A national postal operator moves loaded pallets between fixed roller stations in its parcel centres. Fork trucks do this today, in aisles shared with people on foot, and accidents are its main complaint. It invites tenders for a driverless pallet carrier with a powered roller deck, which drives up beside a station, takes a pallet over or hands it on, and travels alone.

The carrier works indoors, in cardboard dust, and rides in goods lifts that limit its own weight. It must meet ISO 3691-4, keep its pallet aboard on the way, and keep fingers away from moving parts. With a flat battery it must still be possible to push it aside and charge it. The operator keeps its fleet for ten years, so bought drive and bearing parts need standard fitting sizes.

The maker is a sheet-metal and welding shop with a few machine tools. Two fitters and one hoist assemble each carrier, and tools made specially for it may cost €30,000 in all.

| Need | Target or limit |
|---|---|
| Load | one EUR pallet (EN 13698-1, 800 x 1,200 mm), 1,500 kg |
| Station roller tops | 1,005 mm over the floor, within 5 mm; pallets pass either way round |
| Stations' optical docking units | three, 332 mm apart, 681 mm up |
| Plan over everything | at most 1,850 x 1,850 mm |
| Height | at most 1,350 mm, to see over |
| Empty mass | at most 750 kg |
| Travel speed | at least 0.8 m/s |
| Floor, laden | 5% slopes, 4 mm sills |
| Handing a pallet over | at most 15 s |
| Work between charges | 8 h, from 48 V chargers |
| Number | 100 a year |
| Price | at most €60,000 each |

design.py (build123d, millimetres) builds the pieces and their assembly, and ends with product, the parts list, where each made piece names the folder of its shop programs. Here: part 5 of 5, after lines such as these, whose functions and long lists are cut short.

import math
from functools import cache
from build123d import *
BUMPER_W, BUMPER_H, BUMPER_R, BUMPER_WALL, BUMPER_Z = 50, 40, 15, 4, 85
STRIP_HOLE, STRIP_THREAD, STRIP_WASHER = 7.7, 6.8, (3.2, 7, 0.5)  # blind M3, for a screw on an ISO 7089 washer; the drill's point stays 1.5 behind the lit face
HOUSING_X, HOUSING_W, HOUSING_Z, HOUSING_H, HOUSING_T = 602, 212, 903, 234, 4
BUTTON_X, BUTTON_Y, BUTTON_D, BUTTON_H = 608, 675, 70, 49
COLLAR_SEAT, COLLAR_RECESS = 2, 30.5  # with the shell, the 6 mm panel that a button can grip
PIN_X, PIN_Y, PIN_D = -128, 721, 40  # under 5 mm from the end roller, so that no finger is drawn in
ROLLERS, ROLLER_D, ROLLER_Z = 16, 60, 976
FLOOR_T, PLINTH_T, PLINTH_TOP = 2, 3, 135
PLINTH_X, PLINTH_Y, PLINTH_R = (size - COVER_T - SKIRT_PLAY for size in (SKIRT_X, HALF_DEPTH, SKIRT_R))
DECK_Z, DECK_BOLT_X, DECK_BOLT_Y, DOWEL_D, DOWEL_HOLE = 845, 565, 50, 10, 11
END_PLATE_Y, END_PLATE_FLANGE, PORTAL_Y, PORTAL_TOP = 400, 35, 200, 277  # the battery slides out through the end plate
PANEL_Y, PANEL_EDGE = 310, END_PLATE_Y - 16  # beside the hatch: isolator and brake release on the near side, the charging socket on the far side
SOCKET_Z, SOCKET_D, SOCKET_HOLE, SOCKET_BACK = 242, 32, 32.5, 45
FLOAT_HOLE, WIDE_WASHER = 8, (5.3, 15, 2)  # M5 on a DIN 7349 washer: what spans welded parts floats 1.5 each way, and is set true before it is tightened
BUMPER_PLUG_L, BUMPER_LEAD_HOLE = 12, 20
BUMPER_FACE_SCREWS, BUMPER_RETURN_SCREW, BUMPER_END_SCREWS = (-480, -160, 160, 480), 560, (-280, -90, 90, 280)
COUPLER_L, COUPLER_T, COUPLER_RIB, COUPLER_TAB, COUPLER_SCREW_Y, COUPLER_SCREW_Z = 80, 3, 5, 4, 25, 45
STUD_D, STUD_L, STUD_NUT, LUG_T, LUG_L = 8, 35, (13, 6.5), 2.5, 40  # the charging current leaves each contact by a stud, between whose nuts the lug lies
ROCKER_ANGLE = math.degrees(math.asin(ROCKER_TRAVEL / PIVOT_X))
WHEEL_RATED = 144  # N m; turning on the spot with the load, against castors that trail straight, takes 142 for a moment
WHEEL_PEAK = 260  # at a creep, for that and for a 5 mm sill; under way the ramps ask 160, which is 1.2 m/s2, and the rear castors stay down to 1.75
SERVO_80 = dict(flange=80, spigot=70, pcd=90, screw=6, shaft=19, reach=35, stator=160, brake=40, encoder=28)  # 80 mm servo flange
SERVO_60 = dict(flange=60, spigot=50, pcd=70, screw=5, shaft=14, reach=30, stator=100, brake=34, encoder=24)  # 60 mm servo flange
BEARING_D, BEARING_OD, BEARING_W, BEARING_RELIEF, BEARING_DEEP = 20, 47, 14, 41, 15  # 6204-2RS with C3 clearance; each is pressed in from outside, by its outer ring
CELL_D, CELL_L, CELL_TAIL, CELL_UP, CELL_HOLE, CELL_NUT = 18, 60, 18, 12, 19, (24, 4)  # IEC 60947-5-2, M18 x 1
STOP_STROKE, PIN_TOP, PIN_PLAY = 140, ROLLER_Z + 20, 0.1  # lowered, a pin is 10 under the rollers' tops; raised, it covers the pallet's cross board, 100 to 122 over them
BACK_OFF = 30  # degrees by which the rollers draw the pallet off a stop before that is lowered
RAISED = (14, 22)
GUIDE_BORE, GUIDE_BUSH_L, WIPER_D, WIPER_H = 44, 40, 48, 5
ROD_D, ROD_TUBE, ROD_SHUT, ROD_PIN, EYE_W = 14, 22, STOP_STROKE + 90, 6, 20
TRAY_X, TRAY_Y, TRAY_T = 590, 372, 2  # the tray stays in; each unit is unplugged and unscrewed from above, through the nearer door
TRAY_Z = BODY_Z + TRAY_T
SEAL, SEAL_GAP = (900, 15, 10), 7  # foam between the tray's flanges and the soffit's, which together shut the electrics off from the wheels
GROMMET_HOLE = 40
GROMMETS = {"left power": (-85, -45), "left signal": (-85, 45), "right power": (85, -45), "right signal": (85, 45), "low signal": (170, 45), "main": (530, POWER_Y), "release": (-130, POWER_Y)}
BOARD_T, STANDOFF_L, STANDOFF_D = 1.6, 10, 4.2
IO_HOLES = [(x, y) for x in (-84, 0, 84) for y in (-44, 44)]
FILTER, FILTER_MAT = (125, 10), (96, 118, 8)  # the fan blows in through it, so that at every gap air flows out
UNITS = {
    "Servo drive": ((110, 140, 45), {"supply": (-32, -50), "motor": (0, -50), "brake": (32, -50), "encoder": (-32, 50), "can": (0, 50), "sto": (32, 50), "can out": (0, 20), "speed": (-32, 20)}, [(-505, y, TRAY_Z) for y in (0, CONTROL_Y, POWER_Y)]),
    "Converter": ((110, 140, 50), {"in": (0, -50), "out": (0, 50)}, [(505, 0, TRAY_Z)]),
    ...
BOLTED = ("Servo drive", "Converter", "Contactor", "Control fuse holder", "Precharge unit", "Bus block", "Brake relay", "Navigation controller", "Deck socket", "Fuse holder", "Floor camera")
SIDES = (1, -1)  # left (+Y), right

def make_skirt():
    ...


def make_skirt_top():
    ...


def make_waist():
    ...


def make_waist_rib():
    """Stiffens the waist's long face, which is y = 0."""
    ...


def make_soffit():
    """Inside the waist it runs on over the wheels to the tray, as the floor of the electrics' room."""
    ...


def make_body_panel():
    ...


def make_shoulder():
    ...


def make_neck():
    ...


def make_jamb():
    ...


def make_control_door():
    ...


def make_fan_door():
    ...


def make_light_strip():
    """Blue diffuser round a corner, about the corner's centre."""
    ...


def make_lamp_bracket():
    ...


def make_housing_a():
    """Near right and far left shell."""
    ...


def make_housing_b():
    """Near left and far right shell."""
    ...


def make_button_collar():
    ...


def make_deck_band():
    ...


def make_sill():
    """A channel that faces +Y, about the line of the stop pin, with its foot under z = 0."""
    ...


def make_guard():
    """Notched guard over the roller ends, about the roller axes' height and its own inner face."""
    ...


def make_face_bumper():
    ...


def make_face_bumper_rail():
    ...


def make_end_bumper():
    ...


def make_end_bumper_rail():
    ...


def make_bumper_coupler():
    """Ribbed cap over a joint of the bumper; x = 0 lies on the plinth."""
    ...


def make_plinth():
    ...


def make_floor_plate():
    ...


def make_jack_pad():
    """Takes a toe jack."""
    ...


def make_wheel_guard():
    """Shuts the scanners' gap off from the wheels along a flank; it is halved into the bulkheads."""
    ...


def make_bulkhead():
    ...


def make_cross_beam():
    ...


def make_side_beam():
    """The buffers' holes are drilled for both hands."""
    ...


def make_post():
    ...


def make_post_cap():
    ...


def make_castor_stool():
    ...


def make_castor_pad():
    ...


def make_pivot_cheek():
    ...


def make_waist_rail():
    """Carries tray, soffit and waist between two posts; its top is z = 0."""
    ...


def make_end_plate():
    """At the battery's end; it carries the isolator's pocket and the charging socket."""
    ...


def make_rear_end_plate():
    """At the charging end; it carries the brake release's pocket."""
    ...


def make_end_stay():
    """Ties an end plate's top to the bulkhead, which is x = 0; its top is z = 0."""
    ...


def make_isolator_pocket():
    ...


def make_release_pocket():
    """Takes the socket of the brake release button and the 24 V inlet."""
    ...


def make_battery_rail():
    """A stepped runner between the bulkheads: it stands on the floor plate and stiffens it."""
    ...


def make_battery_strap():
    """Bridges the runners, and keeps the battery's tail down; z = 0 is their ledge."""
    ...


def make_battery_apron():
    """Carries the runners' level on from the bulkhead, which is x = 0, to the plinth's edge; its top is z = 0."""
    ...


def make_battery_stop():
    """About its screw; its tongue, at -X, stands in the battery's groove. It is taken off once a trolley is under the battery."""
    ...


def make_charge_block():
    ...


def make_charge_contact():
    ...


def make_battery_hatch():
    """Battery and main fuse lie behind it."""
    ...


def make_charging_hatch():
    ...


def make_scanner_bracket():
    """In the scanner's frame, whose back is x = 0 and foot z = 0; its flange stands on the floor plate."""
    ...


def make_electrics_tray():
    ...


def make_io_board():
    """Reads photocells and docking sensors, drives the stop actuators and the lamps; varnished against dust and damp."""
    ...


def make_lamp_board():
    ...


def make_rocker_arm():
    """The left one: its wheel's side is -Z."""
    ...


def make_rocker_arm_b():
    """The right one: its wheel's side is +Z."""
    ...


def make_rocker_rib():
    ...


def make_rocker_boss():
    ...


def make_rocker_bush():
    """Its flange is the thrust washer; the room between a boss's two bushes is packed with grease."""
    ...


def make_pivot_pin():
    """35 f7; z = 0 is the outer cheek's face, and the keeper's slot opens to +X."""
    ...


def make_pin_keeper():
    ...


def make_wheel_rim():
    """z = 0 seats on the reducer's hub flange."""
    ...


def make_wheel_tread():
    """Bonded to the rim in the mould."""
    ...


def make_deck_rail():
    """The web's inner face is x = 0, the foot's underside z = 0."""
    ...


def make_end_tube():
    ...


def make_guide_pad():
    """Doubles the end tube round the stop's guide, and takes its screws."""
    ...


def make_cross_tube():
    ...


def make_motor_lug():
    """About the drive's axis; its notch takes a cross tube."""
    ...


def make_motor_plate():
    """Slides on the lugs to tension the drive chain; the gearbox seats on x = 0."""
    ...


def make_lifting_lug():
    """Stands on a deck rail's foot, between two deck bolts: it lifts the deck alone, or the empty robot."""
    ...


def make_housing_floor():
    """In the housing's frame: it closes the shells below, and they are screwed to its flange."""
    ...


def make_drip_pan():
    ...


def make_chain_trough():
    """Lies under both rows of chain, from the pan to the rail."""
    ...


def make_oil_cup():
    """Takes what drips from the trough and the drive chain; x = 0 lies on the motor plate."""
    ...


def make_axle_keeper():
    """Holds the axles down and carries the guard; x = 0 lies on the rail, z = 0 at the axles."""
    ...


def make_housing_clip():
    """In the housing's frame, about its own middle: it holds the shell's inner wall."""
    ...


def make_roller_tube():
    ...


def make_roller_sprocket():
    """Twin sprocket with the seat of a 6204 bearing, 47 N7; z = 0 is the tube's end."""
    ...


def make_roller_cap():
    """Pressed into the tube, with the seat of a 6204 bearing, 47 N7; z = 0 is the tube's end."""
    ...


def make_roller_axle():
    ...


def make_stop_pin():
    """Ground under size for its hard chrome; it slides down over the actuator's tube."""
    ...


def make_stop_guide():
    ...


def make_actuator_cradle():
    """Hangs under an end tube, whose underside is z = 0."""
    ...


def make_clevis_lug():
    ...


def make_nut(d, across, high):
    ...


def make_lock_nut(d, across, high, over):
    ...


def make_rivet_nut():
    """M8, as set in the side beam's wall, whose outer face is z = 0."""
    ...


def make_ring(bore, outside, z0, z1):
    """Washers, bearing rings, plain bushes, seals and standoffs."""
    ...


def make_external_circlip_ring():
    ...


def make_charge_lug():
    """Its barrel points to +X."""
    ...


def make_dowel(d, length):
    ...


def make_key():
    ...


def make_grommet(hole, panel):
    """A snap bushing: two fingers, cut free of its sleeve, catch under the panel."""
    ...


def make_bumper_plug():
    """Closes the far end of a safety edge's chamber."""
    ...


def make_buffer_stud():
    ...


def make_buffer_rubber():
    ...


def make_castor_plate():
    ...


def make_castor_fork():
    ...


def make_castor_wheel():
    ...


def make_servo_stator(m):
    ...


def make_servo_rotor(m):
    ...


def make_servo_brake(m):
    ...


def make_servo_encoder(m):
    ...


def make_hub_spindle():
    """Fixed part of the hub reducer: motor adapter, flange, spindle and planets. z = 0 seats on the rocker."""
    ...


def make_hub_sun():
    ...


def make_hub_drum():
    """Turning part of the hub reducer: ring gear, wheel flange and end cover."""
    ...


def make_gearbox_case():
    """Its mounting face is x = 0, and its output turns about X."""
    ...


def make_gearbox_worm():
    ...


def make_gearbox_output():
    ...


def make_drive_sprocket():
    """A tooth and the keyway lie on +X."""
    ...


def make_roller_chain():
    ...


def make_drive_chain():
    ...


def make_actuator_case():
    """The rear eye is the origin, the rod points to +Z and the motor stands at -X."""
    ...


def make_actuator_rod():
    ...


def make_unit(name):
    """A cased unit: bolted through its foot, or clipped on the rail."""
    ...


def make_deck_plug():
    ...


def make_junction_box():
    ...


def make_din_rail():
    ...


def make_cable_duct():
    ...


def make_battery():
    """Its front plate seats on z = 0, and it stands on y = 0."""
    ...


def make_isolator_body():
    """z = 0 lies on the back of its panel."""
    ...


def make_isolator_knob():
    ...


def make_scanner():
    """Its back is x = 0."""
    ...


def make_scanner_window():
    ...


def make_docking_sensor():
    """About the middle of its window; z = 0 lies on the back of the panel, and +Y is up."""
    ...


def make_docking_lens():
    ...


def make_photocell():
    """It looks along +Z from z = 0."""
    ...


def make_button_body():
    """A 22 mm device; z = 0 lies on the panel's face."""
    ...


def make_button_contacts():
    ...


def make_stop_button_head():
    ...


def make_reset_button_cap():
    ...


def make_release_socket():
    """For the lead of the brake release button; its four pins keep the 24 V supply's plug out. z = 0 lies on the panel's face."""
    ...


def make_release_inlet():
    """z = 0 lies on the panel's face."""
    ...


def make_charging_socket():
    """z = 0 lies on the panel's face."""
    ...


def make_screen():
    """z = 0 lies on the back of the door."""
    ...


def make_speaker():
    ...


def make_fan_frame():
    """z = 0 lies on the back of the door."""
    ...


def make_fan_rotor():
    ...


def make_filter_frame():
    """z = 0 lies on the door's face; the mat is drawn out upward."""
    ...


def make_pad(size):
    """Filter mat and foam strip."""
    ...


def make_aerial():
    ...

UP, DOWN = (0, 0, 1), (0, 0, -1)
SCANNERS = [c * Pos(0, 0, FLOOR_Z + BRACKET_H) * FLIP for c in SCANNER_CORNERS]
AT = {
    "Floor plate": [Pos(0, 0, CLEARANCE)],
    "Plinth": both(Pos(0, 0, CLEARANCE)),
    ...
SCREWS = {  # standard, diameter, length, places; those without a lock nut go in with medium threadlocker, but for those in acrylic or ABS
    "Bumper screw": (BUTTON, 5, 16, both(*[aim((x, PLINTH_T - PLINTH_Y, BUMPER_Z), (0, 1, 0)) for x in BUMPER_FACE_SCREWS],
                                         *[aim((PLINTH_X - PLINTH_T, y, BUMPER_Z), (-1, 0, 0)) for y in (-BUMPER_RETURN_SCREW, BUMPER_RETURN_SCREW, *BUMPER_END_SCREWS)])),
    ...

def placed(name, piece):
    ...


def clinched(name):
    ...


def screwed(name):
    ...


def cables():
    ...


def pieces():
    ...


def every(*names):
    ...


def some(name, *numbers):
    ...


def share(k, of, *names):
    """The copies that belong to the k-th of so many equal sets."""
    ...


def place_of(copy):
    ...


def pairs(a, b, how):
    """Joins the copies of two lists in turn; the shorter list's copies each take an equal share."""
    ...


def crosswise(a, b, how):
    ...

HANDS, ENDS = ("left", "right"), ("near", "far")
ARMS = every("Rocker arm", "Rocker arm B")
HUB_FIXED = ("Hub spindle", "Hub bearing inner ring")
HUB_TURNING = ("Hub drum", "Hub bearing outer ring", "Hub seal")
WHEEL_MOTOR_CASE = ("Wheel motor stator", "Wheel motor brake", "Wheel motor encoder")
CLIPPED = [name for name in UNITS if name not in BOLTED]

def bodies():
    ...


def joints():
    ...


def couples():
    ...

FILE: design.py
def joins():
    """Chassis, rockers and deck frame have MIG fillets; covers are TIG stitched from inside, and sprockets TIG welded all round."""
    welds = [(every("Floor plate"), every("Plinth", "Battery rail", "Wheel guard", "Bulkhead", "Jack pad")), (every("Battery rail"), every("Bulkhead", "Battery strap")), (["Plinth-1"], ["Plinth-2"]),
             (every("Plinth"), every("Bulkhead", "End plate", "Rear end plate")), (every("Wheel guard"), every("Bulkhead")),
             (every("Battery apron"), ["Bulkhead-1", *every("Plinth")]), (every("Chain trough"), every("End tube", "Cross tube")),
             (every("Cross beam"), every("Side beam")), (["Cross beam-2"], every("Castor stool")), (every("Deck rail"), every("End tube", "Cross tube"))]
    in_turn = [("Bulkhead", "Cross beam"), ("Side beam", "Pivot cheek"), ("Cross beam", "Post"), ("Post", "Post cap"), ("Post", "Waist rail"), ("Rocker boss", "Rocker rib"),
               ("End plate", "Isolator pocket"), ("Rear end plate", "Release pocket"), ("Bulkhead", "End stay"), ("Skirt", "Skirt top"), ("Waist", "Waist rib"), ("End tube", "Guide pad"), ("Body panel", "Soffit"), ("Body panel", "Shoulder"), ("Body panel", "Jamb"), ("Shoulder", "Neck"),
               ("Deck rail", "Deck band"), ("Deck band", "Housing floor"), ("Deck rail", "Housing floor"), ("Deck rail", "Lifting lug"), ("Roller tube", "Roller sprocket"), ("Actuator cradle", "Clevis lug")]
    pressed = [("Rocker boss", "Rocker bush"), ("Roller tube", "Roller cap"), ("Stop guide", "Guide bush"), ("Stop guide", "Wiper"), ("Stop pin", "Rod pin"),
               ("Floor plate", "Floor nut"), ("Floor plate", "Earth nut"), ("Floor plate", "Bracket nut"), ("Charging hatch", "Charge block nut"),
               ("Waist rail", "Waist nut"), ("Waist rail", "Soffit nut"), ("Electrics tray", "Unit nut"), ("Lamp bracket", "Lamp nut"), ("Axle keeper", "Guard nut")]
    nuts = {"Coupler nut": some("Plinth", 2, 1, 1, 2), **dict.fromkeys(("Skirt nut", "Hatch nut"), every("End plate", "Rear end plate")), "Battery nut": ["Bulkhead-1"], "Tray nut": some("Waist rail", 2, 1), "Door nut": some("Jamb", 4, 1, 2, 3)}
    races, studs = every("Roller bearing outer ring"), every("Standoff")
    return [*(j for a, b in welds for j in crosswise(a, b, "weld")), *(j for a, b in in_turn for j in pairs(every(a), every(b), "weld")),
            *pairs(every("Castor stool"), some("Castor pad", 3, 4), "weld"), *pairs(every("Motor lug"), some("Cross tube", 2, 1), "weld"),
            *pairs(every("End plate", "Rear end plate"), every("End stay"), "weld"), *pairs(every("Rocker boss"), ARMS, "weld"),
            *(j for plates in (ARMS, every("Rocker rib")) for j in pairs(plates, some("Castor pad", 1, 2), "weld")), *pairs(every("Soffit seal"), every("Soffit"), "glue"),
            *(j for a, b in pressed for j in pairs(every(a), every(b), "press")),
            *pairs(every("Roller cap"), races[::2], "press"), *pairs(every("Roller sprocket"), races[1::2], "press"),
            *(j for name, sheets in nuts.items() for j in pairs(sheets, every(name), "press")), *pairs(every("Rivet nut"), every("Side beam"), "stake"),
            *pairs(every("Housing floor"), every("Housing nut")[:-4], "press"), *pairs(every("Housing clip"), every("Housing nut")[-4:], "press"),
            *pairs(every("Deck dowel"), some("Post cap", 1, 3), "press"), *pairs(every("Circlip"), every("Roller axle"), "snap"),
            *pairs(every("Charge stud"), every("Charge contact"), "solder"),
            *pairs(every("Electrics tray"), studs[:len(IO_HOLES)], "press"), *pairs(every("Lamp bracket"), studs[len(IO_HOLES):], "press"),
            *pairs(every("Bumper plug")[::2], every("Face bumper"), "glue"), *pairs(every("Bumper plug")[1::2], every("End bumper"), "glue"),
            *pairs(every("Plinth grommet"), some("Plinth", 2, 1, 1, 2), "snap"),
            *pairs(every("Wheel tread"), every("Wheel rim"), "overmould"), *pairs(every(*CLIPPED), every("DIN rail"), "snap"),
            *pairs(every("Grommet")[:len(GROMMETS)], every("Electrics tray"), "snap"), *pairs(every("Grommet")[len(GROMMETS):], every("Housing floor"), "snap")]


# ---------------------------------------------------------------- order of assembly
def put(copies, way=None, travel=0, **more):
    return [{"put": copies, **({"from": list(way), "travel": travel} if way else {}), **more}]


def fit(copies, travel, sign=1):
    """Steps that bring each copy in along its own axis: from its +Z, or with sign -1 from its -Z."""
    ways = {}
    for copy in copies:
        ways.setdefault(tuple(round(sign * v, 4) + 0.0 for v in Plane(place_of(copy)).z_dir), []).append(copy)
    return [step for way, group in ways.items() for step in put(group, way, travel)]


def clinch(copies):
    return fit(copies, 5)


def drive(copies):
    return fit(copies, SCREWS[copies[0].rpartition("-")[0]][2] + 5)


def group(name, steps, way=None, travel=0, **more):
    return [{"group": name, "steps": steps}, *put([f"@{name}"], way, travel, **more)]


def along_x(sign):
    return (sign, 0, 0)


def along_y(sign):
    return (0, sign, 0)


def chassis_steps():
    """The floor plate's clinch nuts are pressed in on the bench, the others with a hand squeezer after welding."""
    steps = put(every("Floor plate")) + clinch(every("Floor nut", "Earth nut", "Bracket nut")) + put(every("Jack pad"), DOWN, 10)
    for k, s in enumerate(SIDES):
        steps += put(share(k, 2, "Plinth"), along_y(-s), 800)
    for names in (("Wheel guard",), ("Bulkhead",), ("Battery rail", "Battery apron"), ("Battery strap",), ("Cross beam",)):
        steps += put(every(*names), UP, 350)
    for plate, pocket in (("End plate", "Isolator pocket"), ("Rear end plate", "Release pocket")):
        steps += group(f"{plate.lower()} with pocket", put(every(plate)) + fit(every(pocket), 15, -1), UP, 350)
    steps += put(every("End stay"), UP, 10)
    for k, hand in enumerate(HANDS):  # each beam's cheeks are bored in line before it goes into the chassis
        steps += group(f"{hand} fork", put(share(k, 2, "Side beam")) + put(share(k, 2, "Pivot cheek"), DOWN, 80), UP, 350)
    steps += put(every("Castor stool"), DOWN, 260) + put(some("Castor pad", 3, 4), DOWN, 200)
    for name, travel in (("Post", 30), ("Waist rail", 380), ("Post cap", 30), ("Deck dowel", 30)):
        steps += put(every(name), UP, travel)
    for k, s in enumerate(SIDES):
        steps += put(share(k, 2, "Coupler nut", "Hatch nut"), path=[[-50 * s, 0, 0], [0, 0, 500]])
        steps += put(share(k, 2, "Skirt nut"), path=[[0, 0, -10], [-40 * s, 0, 0], [0, 0, 200]])
        steps += put(share(k, 2, "Waist nut"), path=[[-10 * s, 0, 0], [0, 0, -30], [60 * s, 0, 0], [0, 0, 100]])
        steps += put(share(k, 2, "Soffit nut"), path=[[0, 0, -10], [-30 * s, 0, 0], [0, 0, -40], [100 * s, 0, 0], [0, 0, 100]])
        steps += put(share(1 - k, 2, "Tray nut"), path=[[0, 0, -10], [-60 * s, 0, 0], [0, 0, 400]])
    steps += put(every("Battery nut"), path=[[-120, 0, 0], [0, 0, 700]]) + put(every("Rivet nut"), DOWN, 280)
    for k, s in enumerate(SIDES):
        rail, plugs = share(k, 2, "Face bumper rail"), share(k, 2, "Bumper plug")
        steps += group(f"{ENDS[k]} bumper", put(rail) + put(share(k, 2, "Face bumper"), along=rail[0]) + put(plugs[:1], along_y(s), 20), along_y(-s), 420)
        steps += group(f"end bumper {k + 1}", put(share(k, 2, "End bumper")) + put(share(k, 2, "End bumper rail"), along_y(1), 800) + put(plugs[1:], along_y(-s), 20), along_x(s), 60)
    steps += fit(every("Plinth grommet"), 20) + drive(every("Earth screw"))
    for k, s in enumerate(SIDES):  # the end bumper's screws go in from above, beside the battery's way
        screws, n = share(k, 2, "Bumper screw"), len(BUMPER_FACE_SCREWS)
        steps += drive(screws[:n])
        for screw in screws[n:]:
            y = place_of(screw).position.Y
            steps += put([screw], path=[[-60 * s, 0, 0], *[[0, math.copysign(PORTAL_Y, y), 0]] * (abs(y) < PORTAL_Y), [0, 0, 800]])
    return steps


def running_gear_steps():
    steps = put(every("Buffer stud", "Buffer rubber"), DOWN, 280)
    for k in (2, 3):
        steps += put(share(k, 4, "Castor plate", "Castor fork", "Castor wheel"), DOWN, 220) + drive(share(k, 4, "Castor bolt"))
    for k, (hand, s) in enumerate(zip(HANDS, SIDES)):
        mine, out, inward = lambda *names: share(k, 2, *names), along_y(s), along_y(-s)
        wheel = [{"group": f"{hand} tyre", "steps": put(mine("Wheel rim")) + put(mine("Wheel tread"), in_place="poured")}, *put([f"@{hand} tyre"], out, 100)]  # the tread is pressed and cured on the rim
        rocker = (put([ARMS[k]]) + put(mine("Rocker boss"), out, 120) + put(mine("Rocker rib"), out, 40) + put(share(k, 4, "Castor pad"), DOWN, 130) + fit(mine("Rocker bush"), 45, -1)
                  + put(mine(*HUB_FIXED, *HUB_TURNING, "Hub sun"), out, 150) + drive(mine("Hub screw"))
                  + put(mine(*WHEEL_MOTOR_CASE, "Wheel motor rotor"), inward, 50) + drive(mine("Wheel motor screw")) + wheel + drive(mine("Rim screw"))
                  + put(share(k, 4, "Castor plate", "Castor fork", "Castor wheel"), DOWN, 220) + drive(share(k, 4, "Castor bolt")))
        steps += group(f"{hand} drive", rocker, DOWN, 300) + put(mine("Pivot pin"), out, 220) + put(mine("Pin keeper"), path=[[0, 0, 10], [0, 200 * s, 0]]) + drive(mine("Keeper screw"))
    return steps


def supply_steps():
    def portal(s, back, up=0):
        """In through the portal at the end s, and along to the panel on the near side."""
        return [[-s * back, 0, up], [0, PANEL_Y, 0], [s * 200, 0, 0]]

    steps = put(every("Fuse holder"), path=portal(1, 0, 130)) + put(some("Floor unit screw", 1, 2), path=portal(1, 0, 130)) + put(every("Floor camera"), UP, 850) + drive(some("Floor unit screw", 3, 4))
    steps += put(every("Isolator body", "Isolator knob"), path=portal(1, 40)) + drive(every("Isolator screw"))
    steps += fit(every("Release socket", "Release inlet"), 30) + put(every("Release inlet nut"), path=portal(-1, 30))
    steps += fit(every("Charging socket"), 50) + put(every("Charging socket nut"), path=[[-50, 0, 0], [0, 0, 700]])
    for k in range(4):  # each scanner goes in on its bracket, before the skirt
        mine = lambda *names: share(k, 4, *names)
        scanner = put(mine("Scanner bracket")) + put(mine("Scanner", "Scanner window"), Plane(SCANNERS[k]).x_dir, 20) + drive(mine("Scanner screw"))
        steps += group(f"scanner {k + 1}", scanner, UP, 850) + drive(mine("Bracket screw"))
    for k, s in enumerate(SIDES):
        steps += put(share(k, 2, "Bumper coupler"), along_x(s), 70)
    for k, s in enumerate(SIDES):
        steps += group(f"{ENDS[k]} skirt", put(share(k, 2, "Skirt")) + put(share(k, 2, "Skirt top"), UP, 10), along_y(-s), 820)
    return steps + drive(every("Coupler screw")) + fit(every("Skirt washer"), 10) + drive(every("Skirt screw"))


def tray_steps():
    n = len(IO_HOLES)
    tray = (put(every("Electrics tray")) + clinch(every("Unit nut")) + put(every("Standoff")[:n], DOWN, 15) + put(every("Grommet")[:len(GROMMETS)], UP, 40)
            + put(every("Cable duct", "DIN rail"), UP, 40) + drive(every("Duct screw"))
            + put(every(*[name for name in BOLTED if UNITS[name][2][0][2] == TRAY_Z]), UP, 70) + drive(every("Unit screw"))
            + put(every(*CLIPPED), UP, 90) + put(every("IO board"), UP, 90) + drive(every("Board screw")[:n]))
    return group("tray", tray, UP, 360) + fit(every("Tray washer"), 10) + drive(every("Tray screw"))


def body_steps():
    n, steps = len(IO_HOLES), []
    for k, s in enumerate(SIDES):
        steps += group(f"{ENDS[k]} waist", put(share(k, 2, "Waist")) + put(share(k, 2, "Waist rib"), along_y(s), 720), path=[[0, -780 * s, 0]])
    steps += drive(every("Waist screw"))
    for k, s in enumerate(SIDES):
        mine = lambda *names: share(k, 2, *names)
        shell = put(mine("Soffit")) + put(mine("Body panel"), UP, 10) + put(mine("Jamb"), UP, 320) + put(mine("Shoulder"), UP, 10) + put(mine("Neck"), UP, 10)
        shell += clinch([nut for nut in every("Door nut") if s * place_of(nut).position.Y < 0])
        for c in ((2, 3), (0, 1))[k]:
            out = Plane(LAMPS[c]).z_dir
            studs, screws = every("Standoff")[n + 3 * c:n + 3 * c + 3], every("Board screw")[n + 3 * c:n + 3 * c + 3]
            shell += put(share(c, 4, "Light strip"), out, 40) + fit(share(c, 4, "Strip washer"), 10) + drive(share(c, 4, "Strip screw"))
            shell += group(f"lamp {c + 1}", put(share(c, 4, "Lamp bracket")) + clinch(share(c, 4, "Lamp nut")) + fit(studs, 15, -1) + put(share(c, 4, "Lamp board"), out, 120) + drive(screws), -out, 250) + drive(share(c, 4, "Lamp screw"))
        shell += put(mine("Docking sensor", "Docking lens"), along_y(s), 800) + drive(mine("Sensor screw")) + put(mine("Soffit seal"), along_y(s), 400)
        steps += group(f"{ENDS[k]} body", shell, along_y(-s), 820)
    return steps + fit(every("Soffit washer"), 10) + drive(every("Soffit screw"))


def deck_steps():
    steps = put(["Deck rail-1"]) + put(every("End tube", "Cross tube"), along_x(-1), 10) + put(["Deck rail-2"], along_x(-1), 10) + put(every("Motor lug"), DOWN, 60) + put(every("Guide pad", "Chain trough", "Lifting lug"), UP, 170)
    for k, s in enumerate(SIDES):
        steps += put(share(k, 2, "Deck band"), along_x(s), 100) + put(share(k, 2, "Housing floor"), UP, 110)
    steps += clinch(every("Housing nut")[:-4]) + put(every("Grommet")[len(GROMMETS):], UP, 110) + put(every("Junction box"), DOWN, 30) + drive(every("Junction screw"))
    gearmotor = (put(every("Motor plate")) + put(every("Jack nut"), DOWN, 20) + drive(every("Jack screw")) + put(every("Gearbox case", "Gearbox output", "Gearbox worm"), along_x(-1), 70) + drive(every("Gearbox screw"))
                 + put(every("Roller motor stator", "Roller motor rotor", "Roller motor brake", "Roller motor encoder"), along_y(1), 40) + drive(every("Roller motor screw"))
                 + put(every("Drive key"), UP, 80) + put(every("Drive sprocket"), along_x(1), 40) + drive(every("Sprocket set screw")) + put(every("Oil cup"), along_x(1), 70) + drive(every("Cup screw")))
    steps += group("gearmotor", gearmotor, DOWN, 200) + fit(every("Lug washer"), 10) + drive(every("Lug screw"))
    for k, end in enumerate(ENDS):
        mine = lambda *names: share(k, 2, *names)
        guide = put(mine("Stop guide")) + put(mine("Guide bush")[:1], DOWN, 45) + put(mine("Guide bush")[1:], UP, 50) + put(mine("Wiper"), UP, 10)
        stop = (put(mine("Actuator cradle")) + put(mine("Clevis lug"), UP, 340) + put(mine("Actuator case", "Actuator rod"), UP, 340) + drive(mine("Clevis screw")) + fit(mine("Clevis nut"), 15)
                + put(mine("Stop pin"), UP, 240) + put(mine("Rod pin"), along_x(1), 45))
        steps += group(f"{end} guide", guide, UP, 270) + drive(mine("Guide screw")) + group(f"{end} stop unit", stop, DOWN, 360) + drive(mine("Cradle screw"))
    steps += put(every("Drip pan"), UP, 160) + drive(every("Pan screw"))
    for k in range(4):
        lower, upper = share(k, 4, "Photocell nut")
        steps += group(f"photocell {k + 1}", put(share(k, 4, "Photocell")) + put([lower], UP, 70), DOWN, 80) + put([upper], UP, 30)
    for k, s in enumerate(SIDES):
        steps += put(share(k, 2, "Sill"), along_y(-s), 80)
    steps += drive(every("Sill screw"))
    for k in range(ROLLERS):
        mine, race = lambda *names: share(k, ROLLERS, *names), lambda end: share(2 * k + end, 2 * ROLLERS, "Roller bearing inner ring", "Roller bearing outer ring")
        left, right = mine("Circlip")
        roller = (put(mine("Roller tube")) + put(mine("Roller sprocket"), along_x(1), 30) + put(mine("Roller cap"), along_x(-1), 30) + put(race(1), along_x(1), 20)
                  + put(mine("Roller axle"), along_x(-1), 1020) + put(race(0), along_x(-1), 40) + put([left], along_x(-1), 20) + put([right], along_x(1), 20))
        steps += group(f"roller set {k + 1}", roller, UP, 90)
    steps += put(every("Roller chain", "Drive chain"), in_place="threaded")
    for k in range(2):
        steps += group(f"axle keeper {k + 1}", put(share(k, 2, "Axle keeper")) + clinch(share(k, 2, "Guard nut")), UP, 60)
    steps += drive(every("Axle keeper screw")) + put(every("Guard"), UP, 140)
    for k in range(4):
        steps += group(f"housing clip {k + 1}", put(share(k, 4, "Housing clip")) + clinch([every("Housing nut")[k - 4]]), UP, 20)
    return group("deck", steps + drive(every("Guard screw")), UP, 360) + drive(every("Deck bolt"))


def closing_steps():
    steps = put(every("Deck plug"), path=[[0, 0, 110], [-450, 0, 0]]) + put(every("Plug screw"), path=[[0, 0, 130], [-450, 0, 0]])
    for k, shell in enumerate(("Housing A-1", "Housing B-2", "Housing A-2", "Housing B-1")):
        mine = lambda *names: share(k, 4, *names)
        housing = put([shell]) + put(mine("Button collar"), UP, 10) + put(mine("Stop button body", "Stop button head"), UP, 30) + put(mine("Stop button nut"), DOWN, 240) + put(mine("Stop button contacts"), DOWN, 240)
        steps += group(f"housing {k + 1}", housing, UP, 250)
    controls = (put(every("Control door")) + fit(every("Screen", "Speaker"), 10, -1) + drive(every("Panel screw")) + fit(every("Reset button body", "Reset button cap"), 30)
                + fit(every("Reset button nut"), 30, -1) + fit(every("Reset button contacts"), 30, -1))
    fan = (put(every("Fan door")) + fit(every("Fan frame", "Fan rotor"), 10, -1) + fit(every("Filter frame", "Filter mat"), 10) + drive(every("Fan screw")) + fit(every("Fan nut"), 15)
           + fit(every("Aerial"), 20) + fit(every("Aerial nut"), 20))
    steps += drive(every("Housing screw")) + group("controls", controls, along_x(1), 140) + group("fan", fan, along_x(-1), 120) + fit(every("Door washer"), 10) + drive(every("Door screw"))
    contacts = put(every("Charge block"))
    for k in range(2):
        contacts += group(f"contact {k + 1}", put(share(k, 2, "Charge contact")) + fit(share(k, 2, "Charge stud"), 15), along_x(-1), 40)
    contacts += drive(every("Contact screw")) + fit(share(0, 2, "Stud nut"), 25) + fit(every("Charge lug"), 20) + fit(share(1, 2, "Stud nut"), 15)
    charging = put(every("Charging hatch")) + clinch(every("Charge block nut")) + group("charging block", contacts, along_x(-1), 30) + drive(every("Charge block screw"))
    return (steps + put(every("Battery"), along_x(1), 960) + put(every("Battery stop"), along_x(1), 260) + drive(every("Battery screw"))
            + put(every("Battery hatch"), along_x(1), 60) + group("charging hatch", charging, along_x(-1), 80) + drive(every("Hatch screw")))


if __name__ == "__main__":
    assembly = Compound(children=[
        *placed("Floor plate", make_floor_plate()),  # Floor plate
        *placed("Plinth", make_plinth()),  # Plinth
        *placed("Battery rail", make_battery_rail()),  # Battery rail
        *placed("Wheel guard", make_wheel_guard()),  # Wheel guard
        *placed("Bulkhead", make_bulkhead()),  # Bulkhead
        *placed("Cross beam", make_cross_beam()),  # Cross beam
        *placed("Side beam", make_side_beam()),  # Side beam
        *placed("Pivot cheek", make_pivot_cheek()),  # Pivot cheek
        *placed("Castor stool", make_castor_stool()),  # Castor stool
        *placed("Castor pad", make_castor_pad()),  # Castor pad
        *placed("Post", make_post()),  # Post
        *placed("Post cap", make_post_cap()),  # Post cap
        *placed("Waist rail", make_waist_rail()),  # Waist rail
        *placed("End plate", make_end_plate()),  # End plate
        *placed("Rear end plate", make_rear_end_plate()),  # Rear end plate
        *placed("Isolator pocket", make_isolator_pocket()),  # Isolator pocket
        *placed("Release pocket", make_release_pocket()),  # Release pocket
        *placed("End stay", make_end_stay()),  # End stay
        *placed("Battery apron", make_battery_apron()),  # Battery apron
        *placed("Jack pad", make_jack_pad()),  # Jack pad

        *placed("Deck dowel", make_dowel(DOWEL_D, 20)),  # Deck dowel
        *placed("Face bumper", make_face_bumper()),  # Face bumper
        *placed("Face bumper rail", make_face_bumper_rail()),  # Face bumper rail
        *placed("End bumper", make_end_bumper()),  # End bumper
        *placed("End bumper rail", make_end_bumper_rail()),  # End bumper rail
        *placed("Bumper plug", make_bumper_plug()),  # Bumper plug
        *placed("Plinth grommet", make_grommet(BUMPER_LEAD_HOLE, PLINTH_T)),  # Plinth grommet
        *placed("Bumper coupler", make_bumper_coupler()),  # Bumper coupler
        *placed("Rivet nut", make_rivet_nut()),  # Rivet nut
        *placed("Buffer stud", make_buffer_stud()),  # Buffer stud
        *placed("Buffer rubber", make_buffer_rubber()),  # Buffer rubber
        *placed("Rocker arm", make_rocker_arm()),  # Rocker arm
        *placed("Rocker arm B", make_rocker_arm_b()),  # Rocker arm B
        *placed("Rocker rib", make_rocker_rib()),  # Rocker rib
        *placed("Rocker boss", make_rocker_boss()),  # Rocker boss
        *placed("Rocker bush", make_rocker_bush()),  # Rocker bush
        *placed("Pivot pin", make_pivot_pin()),  # Pivot pin
        *placed("Pin keeper", make_pin_keeper()),  # Pin keeper
        *placed("Hub spindle", make_hub_spindle()),  # Hub spindle
        *placed("Hub sun", make_hub_sun()),  # Hub sun
        *placed("Hub drum", make_hub_drum()),  # Hub drum
        *placed("Hub seal", make_ring(107.6, 140, 14, 21.5)),  # Hub seal
        *placed("Hub bearing inner ring", make_ring(100, 119.9, 0, 19)),  # Hub bearing inner ring
        *placed("Hub bearing outer ring", make_ring(120, 140, 0, 19)),  # Hub bearing outer ring
        *placed("Wheel motor stator", make_servo_stator(SERVO_80)),  # Wheel motor stator
        *placed("Wheel motor rotor", make_servo_rotor(SERVO_80)),  # Wheel motor rotor
        *placed("Wheel motor brake", make_servo_brake(SERVO_80)),  # Wheel motor brake
        *placed("Wheel motor encoder", make_servo_encoder(SERVO_80)),  # Wheel motor encoder
        *placed("Wheel rim", make_wheel_rim()),  # Wheel rim
        *placed("Wheel tread", make_wheel_tread()),  # Wheel tread
        *placed("Castor plate", make_castor_plate()),  # Castor plate
        *placed("Castor fork", make_castor_fork()),  # Castor fork
        *placed("Castor wheel", make_castor_wheel()),  # Castor wheel
        *placed("Battery", make_battery()),  # Battery
        *placed("Battery strap", make_battery_strap()),  # Battery strap
        *placed("Battery stop", make_battery_stop()),  # Battery stop
        *placed("Battery hatch", make_battery_hatch()),  # Battery hatch
        *placed("Isolator body", make_isolator_body()),  # Isolator body
        *placed("Isolator knob", make_isolator_knob()),  # Isolator knob
        *placed("Release socket", make_release_socket()),  # Release socket
        *placed("Release inlet", make_release_inlet()),  # Release inlet
        *placed("Release inlet nut", make_nut(16, 22, 5)),  # Release inlet nut
        *placed("Charging socket", make_charging_socket()),  # Charging socket
        *placed("Charging socket nut", make_nut(SOCKET_D, 41, 6)),  # Charging socket nut
        *placed("Charging hatch", make_charging_hatch()),  # Charging hatch
        *placed("Charge block", make_charge_block()),  # Charge block
        *placed("Charge contact", make_charge_contact()),  # Charge contact
        *placed("Charge stud", make_dowel(STUD_D, STUD_L)),  # Charge stud
        *placed("Stud nut", make_nut(STUD_D, *STUD_NUT)),  # Stud nut
        *placed("Charge lug", make_charge_lug()),  # Charge lug
        *placed("Scanner bracket", make_scanner_bracket()),  # Scanner bracket
        *placed("Scanner", make_scanner()),  # Scanner
        *placed("Scanner window", make_scanner_window()),  # Scanner window
        *placed("Electrics tray", make_electrics_tray()),  # Electrics tray
        *placed("Grommet", make_grommet(GROMMET_HOLE, TRAY_T)),  # Grommet
        *placed("Cable duct", make_cable_duct()),  # Cable duct
        *placed("DIN rail", make_din_rail()),  # DIN rail
        *placed("Servo drive", make_unit("Servo drive")),  # Servo drive
        *placed("Converter", make_unit("Converter")),  # Converter
        *placed("Contactor", make_unit("Contactor")),  # Contactor
        *placed("Control fuse holder", make_unit("Control fuse holder")),  # Control fuse holder
        *placed("Precharge unit", make_unit("Precharge unit")),  # Precharge unit
        *placed("Bus block", make_unit("Bus block")),  # Bus block
        *placed("Brake relay", make_unit("Brake relay")),  # Brake relay
        *placed("Navigation controller", make_unit("Navigation controller")),  # Navigation controller
        *placed("Deck socket", make_unit("Deck socket")),  # Deck socket
        *placed("Fuse holder", make_unit("Fuse holder")),  # Fuse holder
        *placed("Floor camera", make_unit("Floor camera")),  # Floor camera
        *placed("Safety controller", make_unit("Safety controller")),  # Safety controller
        *placed("Network switch", make_unit("Network switch")),  # Network switch
        *placed("Wireless client", make_unit("Wireless client")),  # Wireless client
        *placed("Terminal row", make_unit("Terminal row")),  # Terminal row
        *placed("IO board", make_io_board()),  # IO board
        *placed("Standoff", make_ring(3, STANDOFF_D, 0, STANDOFF_L)),  # Standoff
        *placed("Skirt", make_skirt()),  # Skirt
        *placed("Skirt top", make_skirt_top()),  # Skirt top
        *placed("Skirt washer", make_ring(*WIDE_WASHER[:2], 0, WIDE_WASHER[2])),  # Skirt washer
        *placed("Tray washer", make_ring(*WIDE_WASHER[:2], 0, WIDE_WASHER[2])),  # Tray washer
        *placed("Soffit washer", make_ring(*WIDE_WASHER[:2], 0, WIDE_WASHER[2])),  # Soffit washer
        *placed("Door washer", make_ring(*WIDE_WASHER[:2], 0, WIDE_WASHER[2])),  # Door washer
        *placed("Waist", make_waist()),  # Waist
        *placed("Waist rib", make_waist_rib()),  # Waist rib
        *placed("Soffit", make_soffit()),  # Soffit
        *placed("Soffit seal", make_pad(SEAL)),  # Soffit seal
        *placed("Body panel", make_body_panel()),  # Body panel
        *placed("Shoulder", make_shoulder()),  # Shoulder
        *placed("Neck", make_neck()),  # Neck
        *placed("Jamb", make_jamb()),  # Jamb
        *placed("Light strip", make_light_strip()),  # Light strip
        *placed("Strip washer", make_ring(*STRIP_WASHER[:2], 0, STRIP_WASHER[2])),  # Strip washer
        *placed("Lamp bracket", make_lamp_bracket()),  # Lamp bracket
        *placed("Lamp board", make_lamp_board()),  # Lamp board
        *placed("Docking sensor", make_docking_sensor()),  # Docking sensor
        *placed("Docking lens", make_docking_lens()),  # Docking lens
        *placed("Control door", make_control_door()),  # Control door
        *placed("Fan door", make_fan_door()),  # Fan door
        *placed("Screen", make_screen()),  # Screen
        *placed("Speaker", make_speaker()),  # Speaker
        *placed("Reset button body", make_button_body()),  # Reset button body
        *placed("Reset button cap", make_reset_button_cap()),  # Reset button cap
        *placed("Reset button contacts", make_button_contacts()),  # Reset button contacts
        *placed("Reset button nut", make_nut(22, 27, 6)),  # Reset button nut
        *placed("Fan frame", make_fan_frame()),  # Fan frame
        *placed("Fan rotor", make_fan_rotor()),  # Fan rotor
        *placed("Filter frame", make_filter_frame()),  # Filter frame
        *placed("Filter mat", make_pad(FILTER_MAT)),  # Filter mat
        *placed("Fan nut", make_lock_nut(4, 7, 3.2, 5)),  # Fan nut
        *placed("Aerial", make_aerial()),  # Aerial
        *placed("Aerial nut", make_nut(16, 22, 5)),  # Aerial nut
        *placed("Deck rail", make_deck_rail()),  # Deck rail
        *placed("End tube", make_end_tube()),  # End tube
        *placed("Guide pad", make_guide_pad()),  # Guide pad
        *placed("Cross tube", make_cross_tube()),  # Cross tube
        *placed("Motor lug", make_motor_lug()),  # Motor lug
        *placed("Deck band", make_deck_band()),  # Deck band
        *placed("Housing floor", make_housing_floor()),  # Housing floor
        *placed("Lifting lug", make_lifting_lug()),  # Lifting lug
        *placed("Chain trough", make_chain_trough()),  # Chain trough
        *placed("Oil cup", make_oil_cup()),  # Oil cup
        *placed("Motor plate", make_motor_plate()),  # Motor plate
        *placed("Gearbox case", make_gearbox_case()),  # Gearbox case
        *placed("Gearbox output", make_gearbox_output()),  # Gearbox output
        *placed("Gearbox worm", make_gearbox_worm()),  # Gearbox worm
        *placed("Roller motor stator", make_servo_stator(SERVO_60)),  # Roller motor stator
        *placed("Roller motor rotor", make_servo_rotor(SERVO_60)),  # Roller motor rotor
        *placed("Roller motor brake", make_servo_brake(SERVO_60)),  # Roller motor brake
        *placed("Roller motor encoder", make_servo_encoder(SERVO_60)),  # Roller motor encoder
        *placed("Drive key", make_key()),  # Drive key
        *placed("Drive sprocket", make_drive_sprocket()),  # Drive sprocket
        *placed("Lug washer", make_ring(6.4, 12, 0, 1.6)),  # Lug washer
        *placed("Jack nut", make_nut(6, 10, 5.2)),  # Jack nut
        *placed("Roller tube", make_roller_tube()),  # Roller tube
        *placed("Roller axle", make_roller_axle()),  # Roller axle
        *placed("Roller sprocket", make_roller_sprocket()),  # Roller sprocket
        *placed("Roller cap", make_roller_cap()),  # Roller cap
        *placed("Roller bearing inner ring", make_ring(BEARING_D, 28.6, 0, BEARING_W)),  # Roller bearing inner ring
        *placed("Roller bearing outer ring", make_ring(28.7, BEARING_OD, 0, BEARING_W)),  # Roller bearing outer ring
        *placed("Circlip", make_external_circlip_ring()),  # Circlip
        *placed("Roller chain", make_roller_chain()),  # Roller chain
        *placed("Drive chain", make_drive_chain()),  # Drive chain
        *placed("Axle keeper", make_axle_keeper()),  # Axle keeper
        *placed("Guard", make_guard()),  # Guard
        *placed("Drip pan", make_drip_pan()),  # Drip pan
        *placed("Sill", make_sill()),  # Sill
        *placed("Stop guide", make_stop_guide()),  # Stop guide
        *placed("Guide bush", make_ring(PIN_D, GUIDE_BORE, 0, GUIDE_BUSH_L)),  # Guide bush
        *placed("Wiper", make_ring(PIN_D, WIPER_D, 0, WIPER_H)),  # Wiper
        *placed("Stop pin", make_stop_pin()),  # Stop pin
        *placed("Rod pin", make_dowel(ROD_PIN, 36)),  # Rod pin
        *placed("Actuator case", make_actuator_case()),  # Actuator case
        *placed("Actuator rod", make_actuator_rod()),  # Actuator rod
        *placed("Actuator cradle", make_actuator_cradle()),  # Actuator cradle
        *placed("Clevis lug", make_clevis_lug()),  # Clevis lug
        *placed("Clevis nut", make_lock_nut(6, 10, 5.2, 7)),  # Clevis nut
        *placed("Junction box", make_junction_box()),  # Junction box
        *placed("Deck plug", make_deck_plug()),  # Deck plug
        *placed("Housing clip", make_housing_clip()),  # Housing clip
        *placed("Photocell", make_photocell()),  # Photocell
        *placed("Photocell nut", make_nut(CELL_D, *CELL_NUT)),  # Photocell nut
        *placed("Housing A", make_housing_a()),  # Housing A
        *placed("Housing B", make_housing_b()),  # Housing B
        *placed("Button collar", make_button_collar()),  # Button collar
        *placed("Stop button body", make_button_body()),  # Stop button body
        *placed("Stop button head", make_stop_button_head()),  # Stop button head
        *placed("Stop button contacts", make_button_contacts()),  # Stop button contacts
        *placed("Stop button nut", make_nut(22, 27, 6)),  # Stop button nut
        *screwed("Bumper screw"),  # Bumper screw
        *screwed("Coupler screw"),  # Coupler screw
        *screwed("Castor bolt"),  # Castor bolt
        *screwed("Hub screw"),  # Hub screw
        *screwed("Wheel motor screw"),  # Wheel motor screw
        *screwed("Rim screw"),  # Rim screw
        *screwed("Keeper screw"),  # Keeper screw
        *screwed("Battery screw"),  # Battery screw
        *screwed("Floor unit screw"),  # Floor unit screw
        *screwed("Earth screw"),  # Earth screw
        *screwed("Isolator screw"),  # Isolator screw
        *screwed("Hatch screw"),  # Hatch screw
        *screwed("Contact screw"),  # Contact screw
        *screwed("Charge block screw"),  # Charge block screw
        *screwed("Scanner screw"),  # Scanner screw
        *screwed("Bracket screw"),  # Bracket screw
        *screwed("Tray screw"),  # Tray screw
        *screwed("Unit screw"),  # Unit screw
        *screwed("Duct screw"),  # Duct screw
        *screwed("Board screw"),  # Board screw
        *screwed("Skirt screw"),  # Skirt screw
        *screwed("Waist screw"),  # Waist screw
        *screwed("Soffit screw"),  # Soffit screw
        *screwed("Strip screw"),  # Strip screw
        *screwed("Lamp screw"),  # Lamp screw
        *screwed("Sensor screw"),  # Sensor screw
        *screwed("Panel screw"),  # Panel screw
        *screwed("Fan screw"),  # Fan screw
        *screwed("Door screw"),  # Door screw
        *screwed("Gearbox screw"),  # Gearbox screw
        *screwed("Cup screw"),  # Cup screw
        *screwed("Roller motor screw"),  # Roller motor screw
        *screwed("Sprocket set screw"),  # Sprocket set screw
        *screwed("Lug screw"),  # Lug screw
        *screwed("Jack screw"),  # Jack screw
        *screwed("Guide screw"),  # Guide screw
        *screwed("Cradle screw"),  # Cradle screw
        *screwed("Clevis screw"),  # Clevis screw
        *screwed("Junction screw"),  # Junction screw
        *screwed("Pan screw"),  # Pan screw
        *screwed("Sill screw"),  # Sill screw
        *screwed("Axle keeper screw"),  # Axle keeper screw
        *screwed("Guard screw"),  # Guard screw
        *screwed("Deck bolt"),  # Deck bolt
        *screwed("Plug screw"),  # Plug screw
        *screwed("Housing screw"),  # Housing screw
        *clinched("Floor nut"),  # Floor nut
        *clinched("Earth nut"),  # Earth nut
        *clinched("Coupler nut"),  # Coupler nut
        *clinched("Bracket nut"),  # Bracket nut
        *clinched("Skirt nut"),  # Skirt nut
        *clinched("Hatch nut"),  # Hatch nut
        *clinched("Battery nut"),  # Battery nut
        *clinched("Charge block nut"),  # Charge block nut
        *clinched("Tray nut"),  # Tray nut
        *clinched("Waist nut"),  # Waist nut
        *clinched("Soffit nut"),  # Soffit nut
        *clinched("Unit nut"),  # Unit nut
        *clinched("Lamp nut"),  # Lamp nut
        *clinched("Door nut"),  # Door nut
        *clinched("Guard nut"),  # Guard nut
        *clinched("Housing nut"),  # Housing nut
    ])

    product = {
        "name": "Roller conveyor mobile robot R3000DS-TR",
        "yearly": 100,
        "pieces": pieces(),
        "bodies": bodies(),
        "joins": joins(),
        "joints": joints(),
        "stops": [{"joint": f"{hand} rocker", "at": s * ROCKER_ANGLE, "between": [ARMS[k], f"Buffer rubber-{2 * k + 1 + (s > 0)}"]} for k, hand in enumerate(HANDS) for s in SIDES],
        "couples": couples(),
        "drives": [*({"joint": f"{hand} wheel", "by": share(k, 2, "Wheel motor stator", "Wheel motor rotor"), "rated": WHEEL_RATED, "peak": WHEEL_PEAK, "speed": 450, "brake": True} for k, hand in enumerate(HANDS)),
                   {"joint": "conveyor", "by": every("Roller motor stator", "Roller motor rotor"), "rated": 40, "peak": 90, "speed": 360, "brake": True},  # a pallet that skids on locked rollers puts 132 N m on the gearbox
                   *({"joint": f"{end} stop", "by": share(k, 2, "Actuator case", "Actuator rod"), "rated": 200, "peak": 300, "speed": 40, "brake": True} for k, end in enumerate(ENDS))],
        "rolls": {"along": [1, 0, 0], "wheels": [*([f"{hand} wheel", f"Wheel tread-{k + 1}"] for k, hand in enumerate(HANDS)), *([f"castor {n} wheel", f"Castor wheel-{n}"] for n in (1, 2, 3, 4))]},
        "tools": [{"on": "Deck rail-1", "at": [0, 0, ROLLER_Z + ROLLER_D / 2], "payload_kg": 1500}],  # the pallet lies on the rollers, which the rails carry
        "carries": [{"on": every("Roller tube")[1:-1], "newtons": 14700}],
        # 48 V battery rail, 125 A: battery, fuse, isolator, contactor 1; 25 mm2 single cores.
        # Charging, 60 A by the contacts (16 mm2) or 30 A by the socket beside the battery hatch (6 mm2): each goes to a fused port of the battery behind an ideal diode, so neither is ever live
        #   from the pack. The charger's own voltage wakes the protection circuit, so a pack that has cut off takes its charge with every controller dead.
        #   The battery reports the socket's pilot, and the robot doesn't travel while it is plugged in.
        # 48 V drive rail, 125 A: on through contactor 2, which the precharge unit bridges, to the bus block, and by 6 mm2 to each servo drive.
        # 24 V control rail, 15 A: converter, fed ahead of the contactors through the 15 A control fuse, to the terminal row; from there to navigation controller, safety controller,
        #   network switch, wireless client, IO board, screen and filter fan, and with the safe torque off cables to the drives' logic and brake outputs.
        # Left and right wheel motor, 33 A, limited to 60 A at a creep and 37 A under way: servo drives 2 and 3, by the orange motor and green encoder cables through the tray. Each drive hands its encoder's signals
        #   on to the safety controller's speed monitor, and feeds its brake (0.5 A, grey cable) through the brake relay.
        # Brake release: a spring-return button on a 2.5 m lead, which comes loose with the robot, plugs in beside the charging hatch. While pressed, it turns the brake relay over,
        #   which opens both wheel brakes from the control rail or, with a flat battery, from the 24 V inlet;
        #   the safety controller then holds the drives' torque off, and the robot can be pushed.
        # Roller motor, 10 A, 21 A peak, with its brake (0.3 A) and encoder: servo drive 1, through the deck plug.
        # Stop actuators, 2 A each, with end switches and Hall encoders: the IO board's two bridges, through the safety controller's relay, deck plug, trunk cable and junction box.
        #: IO board inputs, through junction box and deck plug. The inner pair slows an arriving pallet to a creep and reports it home; no stop rises, and the robot
        #   doesn't travel, while one of the outer pair is covered. Six docking sensors and four lamp boards (40 mA each): IO board, by the grey wall cables.
        # Four stop buttons (through junction box and deck plug), four safety edges (an 8k2 input each), four scanners and the reset button: safety controller, by the yellow cables.
        #   Each scanner watches an end and a flank. The controller picks their fields by the wheels' speed and direction: 1500 ahead at full speed, all round for a turn on the spot,
        #   and short ones, at 0.2 m/s at most, for docking.
        #   A scanner's trip ramps the motors down under its watch (SS1), and the brakes close at rest. A stop button or an edge does the same, opens the stop actuators' relay at once
        #   and drops both contactors at rest. The brakes stop a moving robot only if the ramp or the supply fails.
        # Floor camera, screen, battery data, wireless client, safety and navigation controllers: network switch. Drives and IO board: CAN. Speaker: navigation controller.
        "cables": cables(),
        "order": chassis_steps() + running_gear_steps() + supply_steps() + tray_steps() + body_steps() + deck_steps() + closing_steps(),
        "show": [{"light": True, "seconds": 0.2},
                 {"move": {f"{end} stop": STOP_STROKE - up for end, up in zip(ENDS, RAISED)}, "seconds": 3.2},
                 {"move": {"roll": 400}, "seconds": 1.2},
                 {"move": {"conveyor": -BACK_OFF}, "seconds": 0.2},
                 {"move": {"near stop": -RAISED[0]}, "seconds": 3.5},
                 {"move": {"conveyor": 400}, "seconds": 1.2, "steady": True}],
        "spec": {"size": [2 * (PLINTH_X + BUMPER_W + 0.5 + COUPLER_T + COUPLER_RIB), 2 * (PLINTH_Y + BUMPER_W), HOUSING_Z + HOUSING_H + COLLAR_SEAT + BUTTON_H],
                 "grams": 600000,
                 "loads": [{"on": "Stop pin-2", "newtons": 4400, "way": [0, 1, 0], "at": [PIN_X, PIN_Y - PIN_D / 2, ROLLER_Z + ROLLER_D / 2 + 111]}],  # the rollers slip under a pallet whose cross board lies against the raised stop
                 "volts": 48, "watts": 380, "run_hours": 8},  # mean power, on 80% of the battery
    }
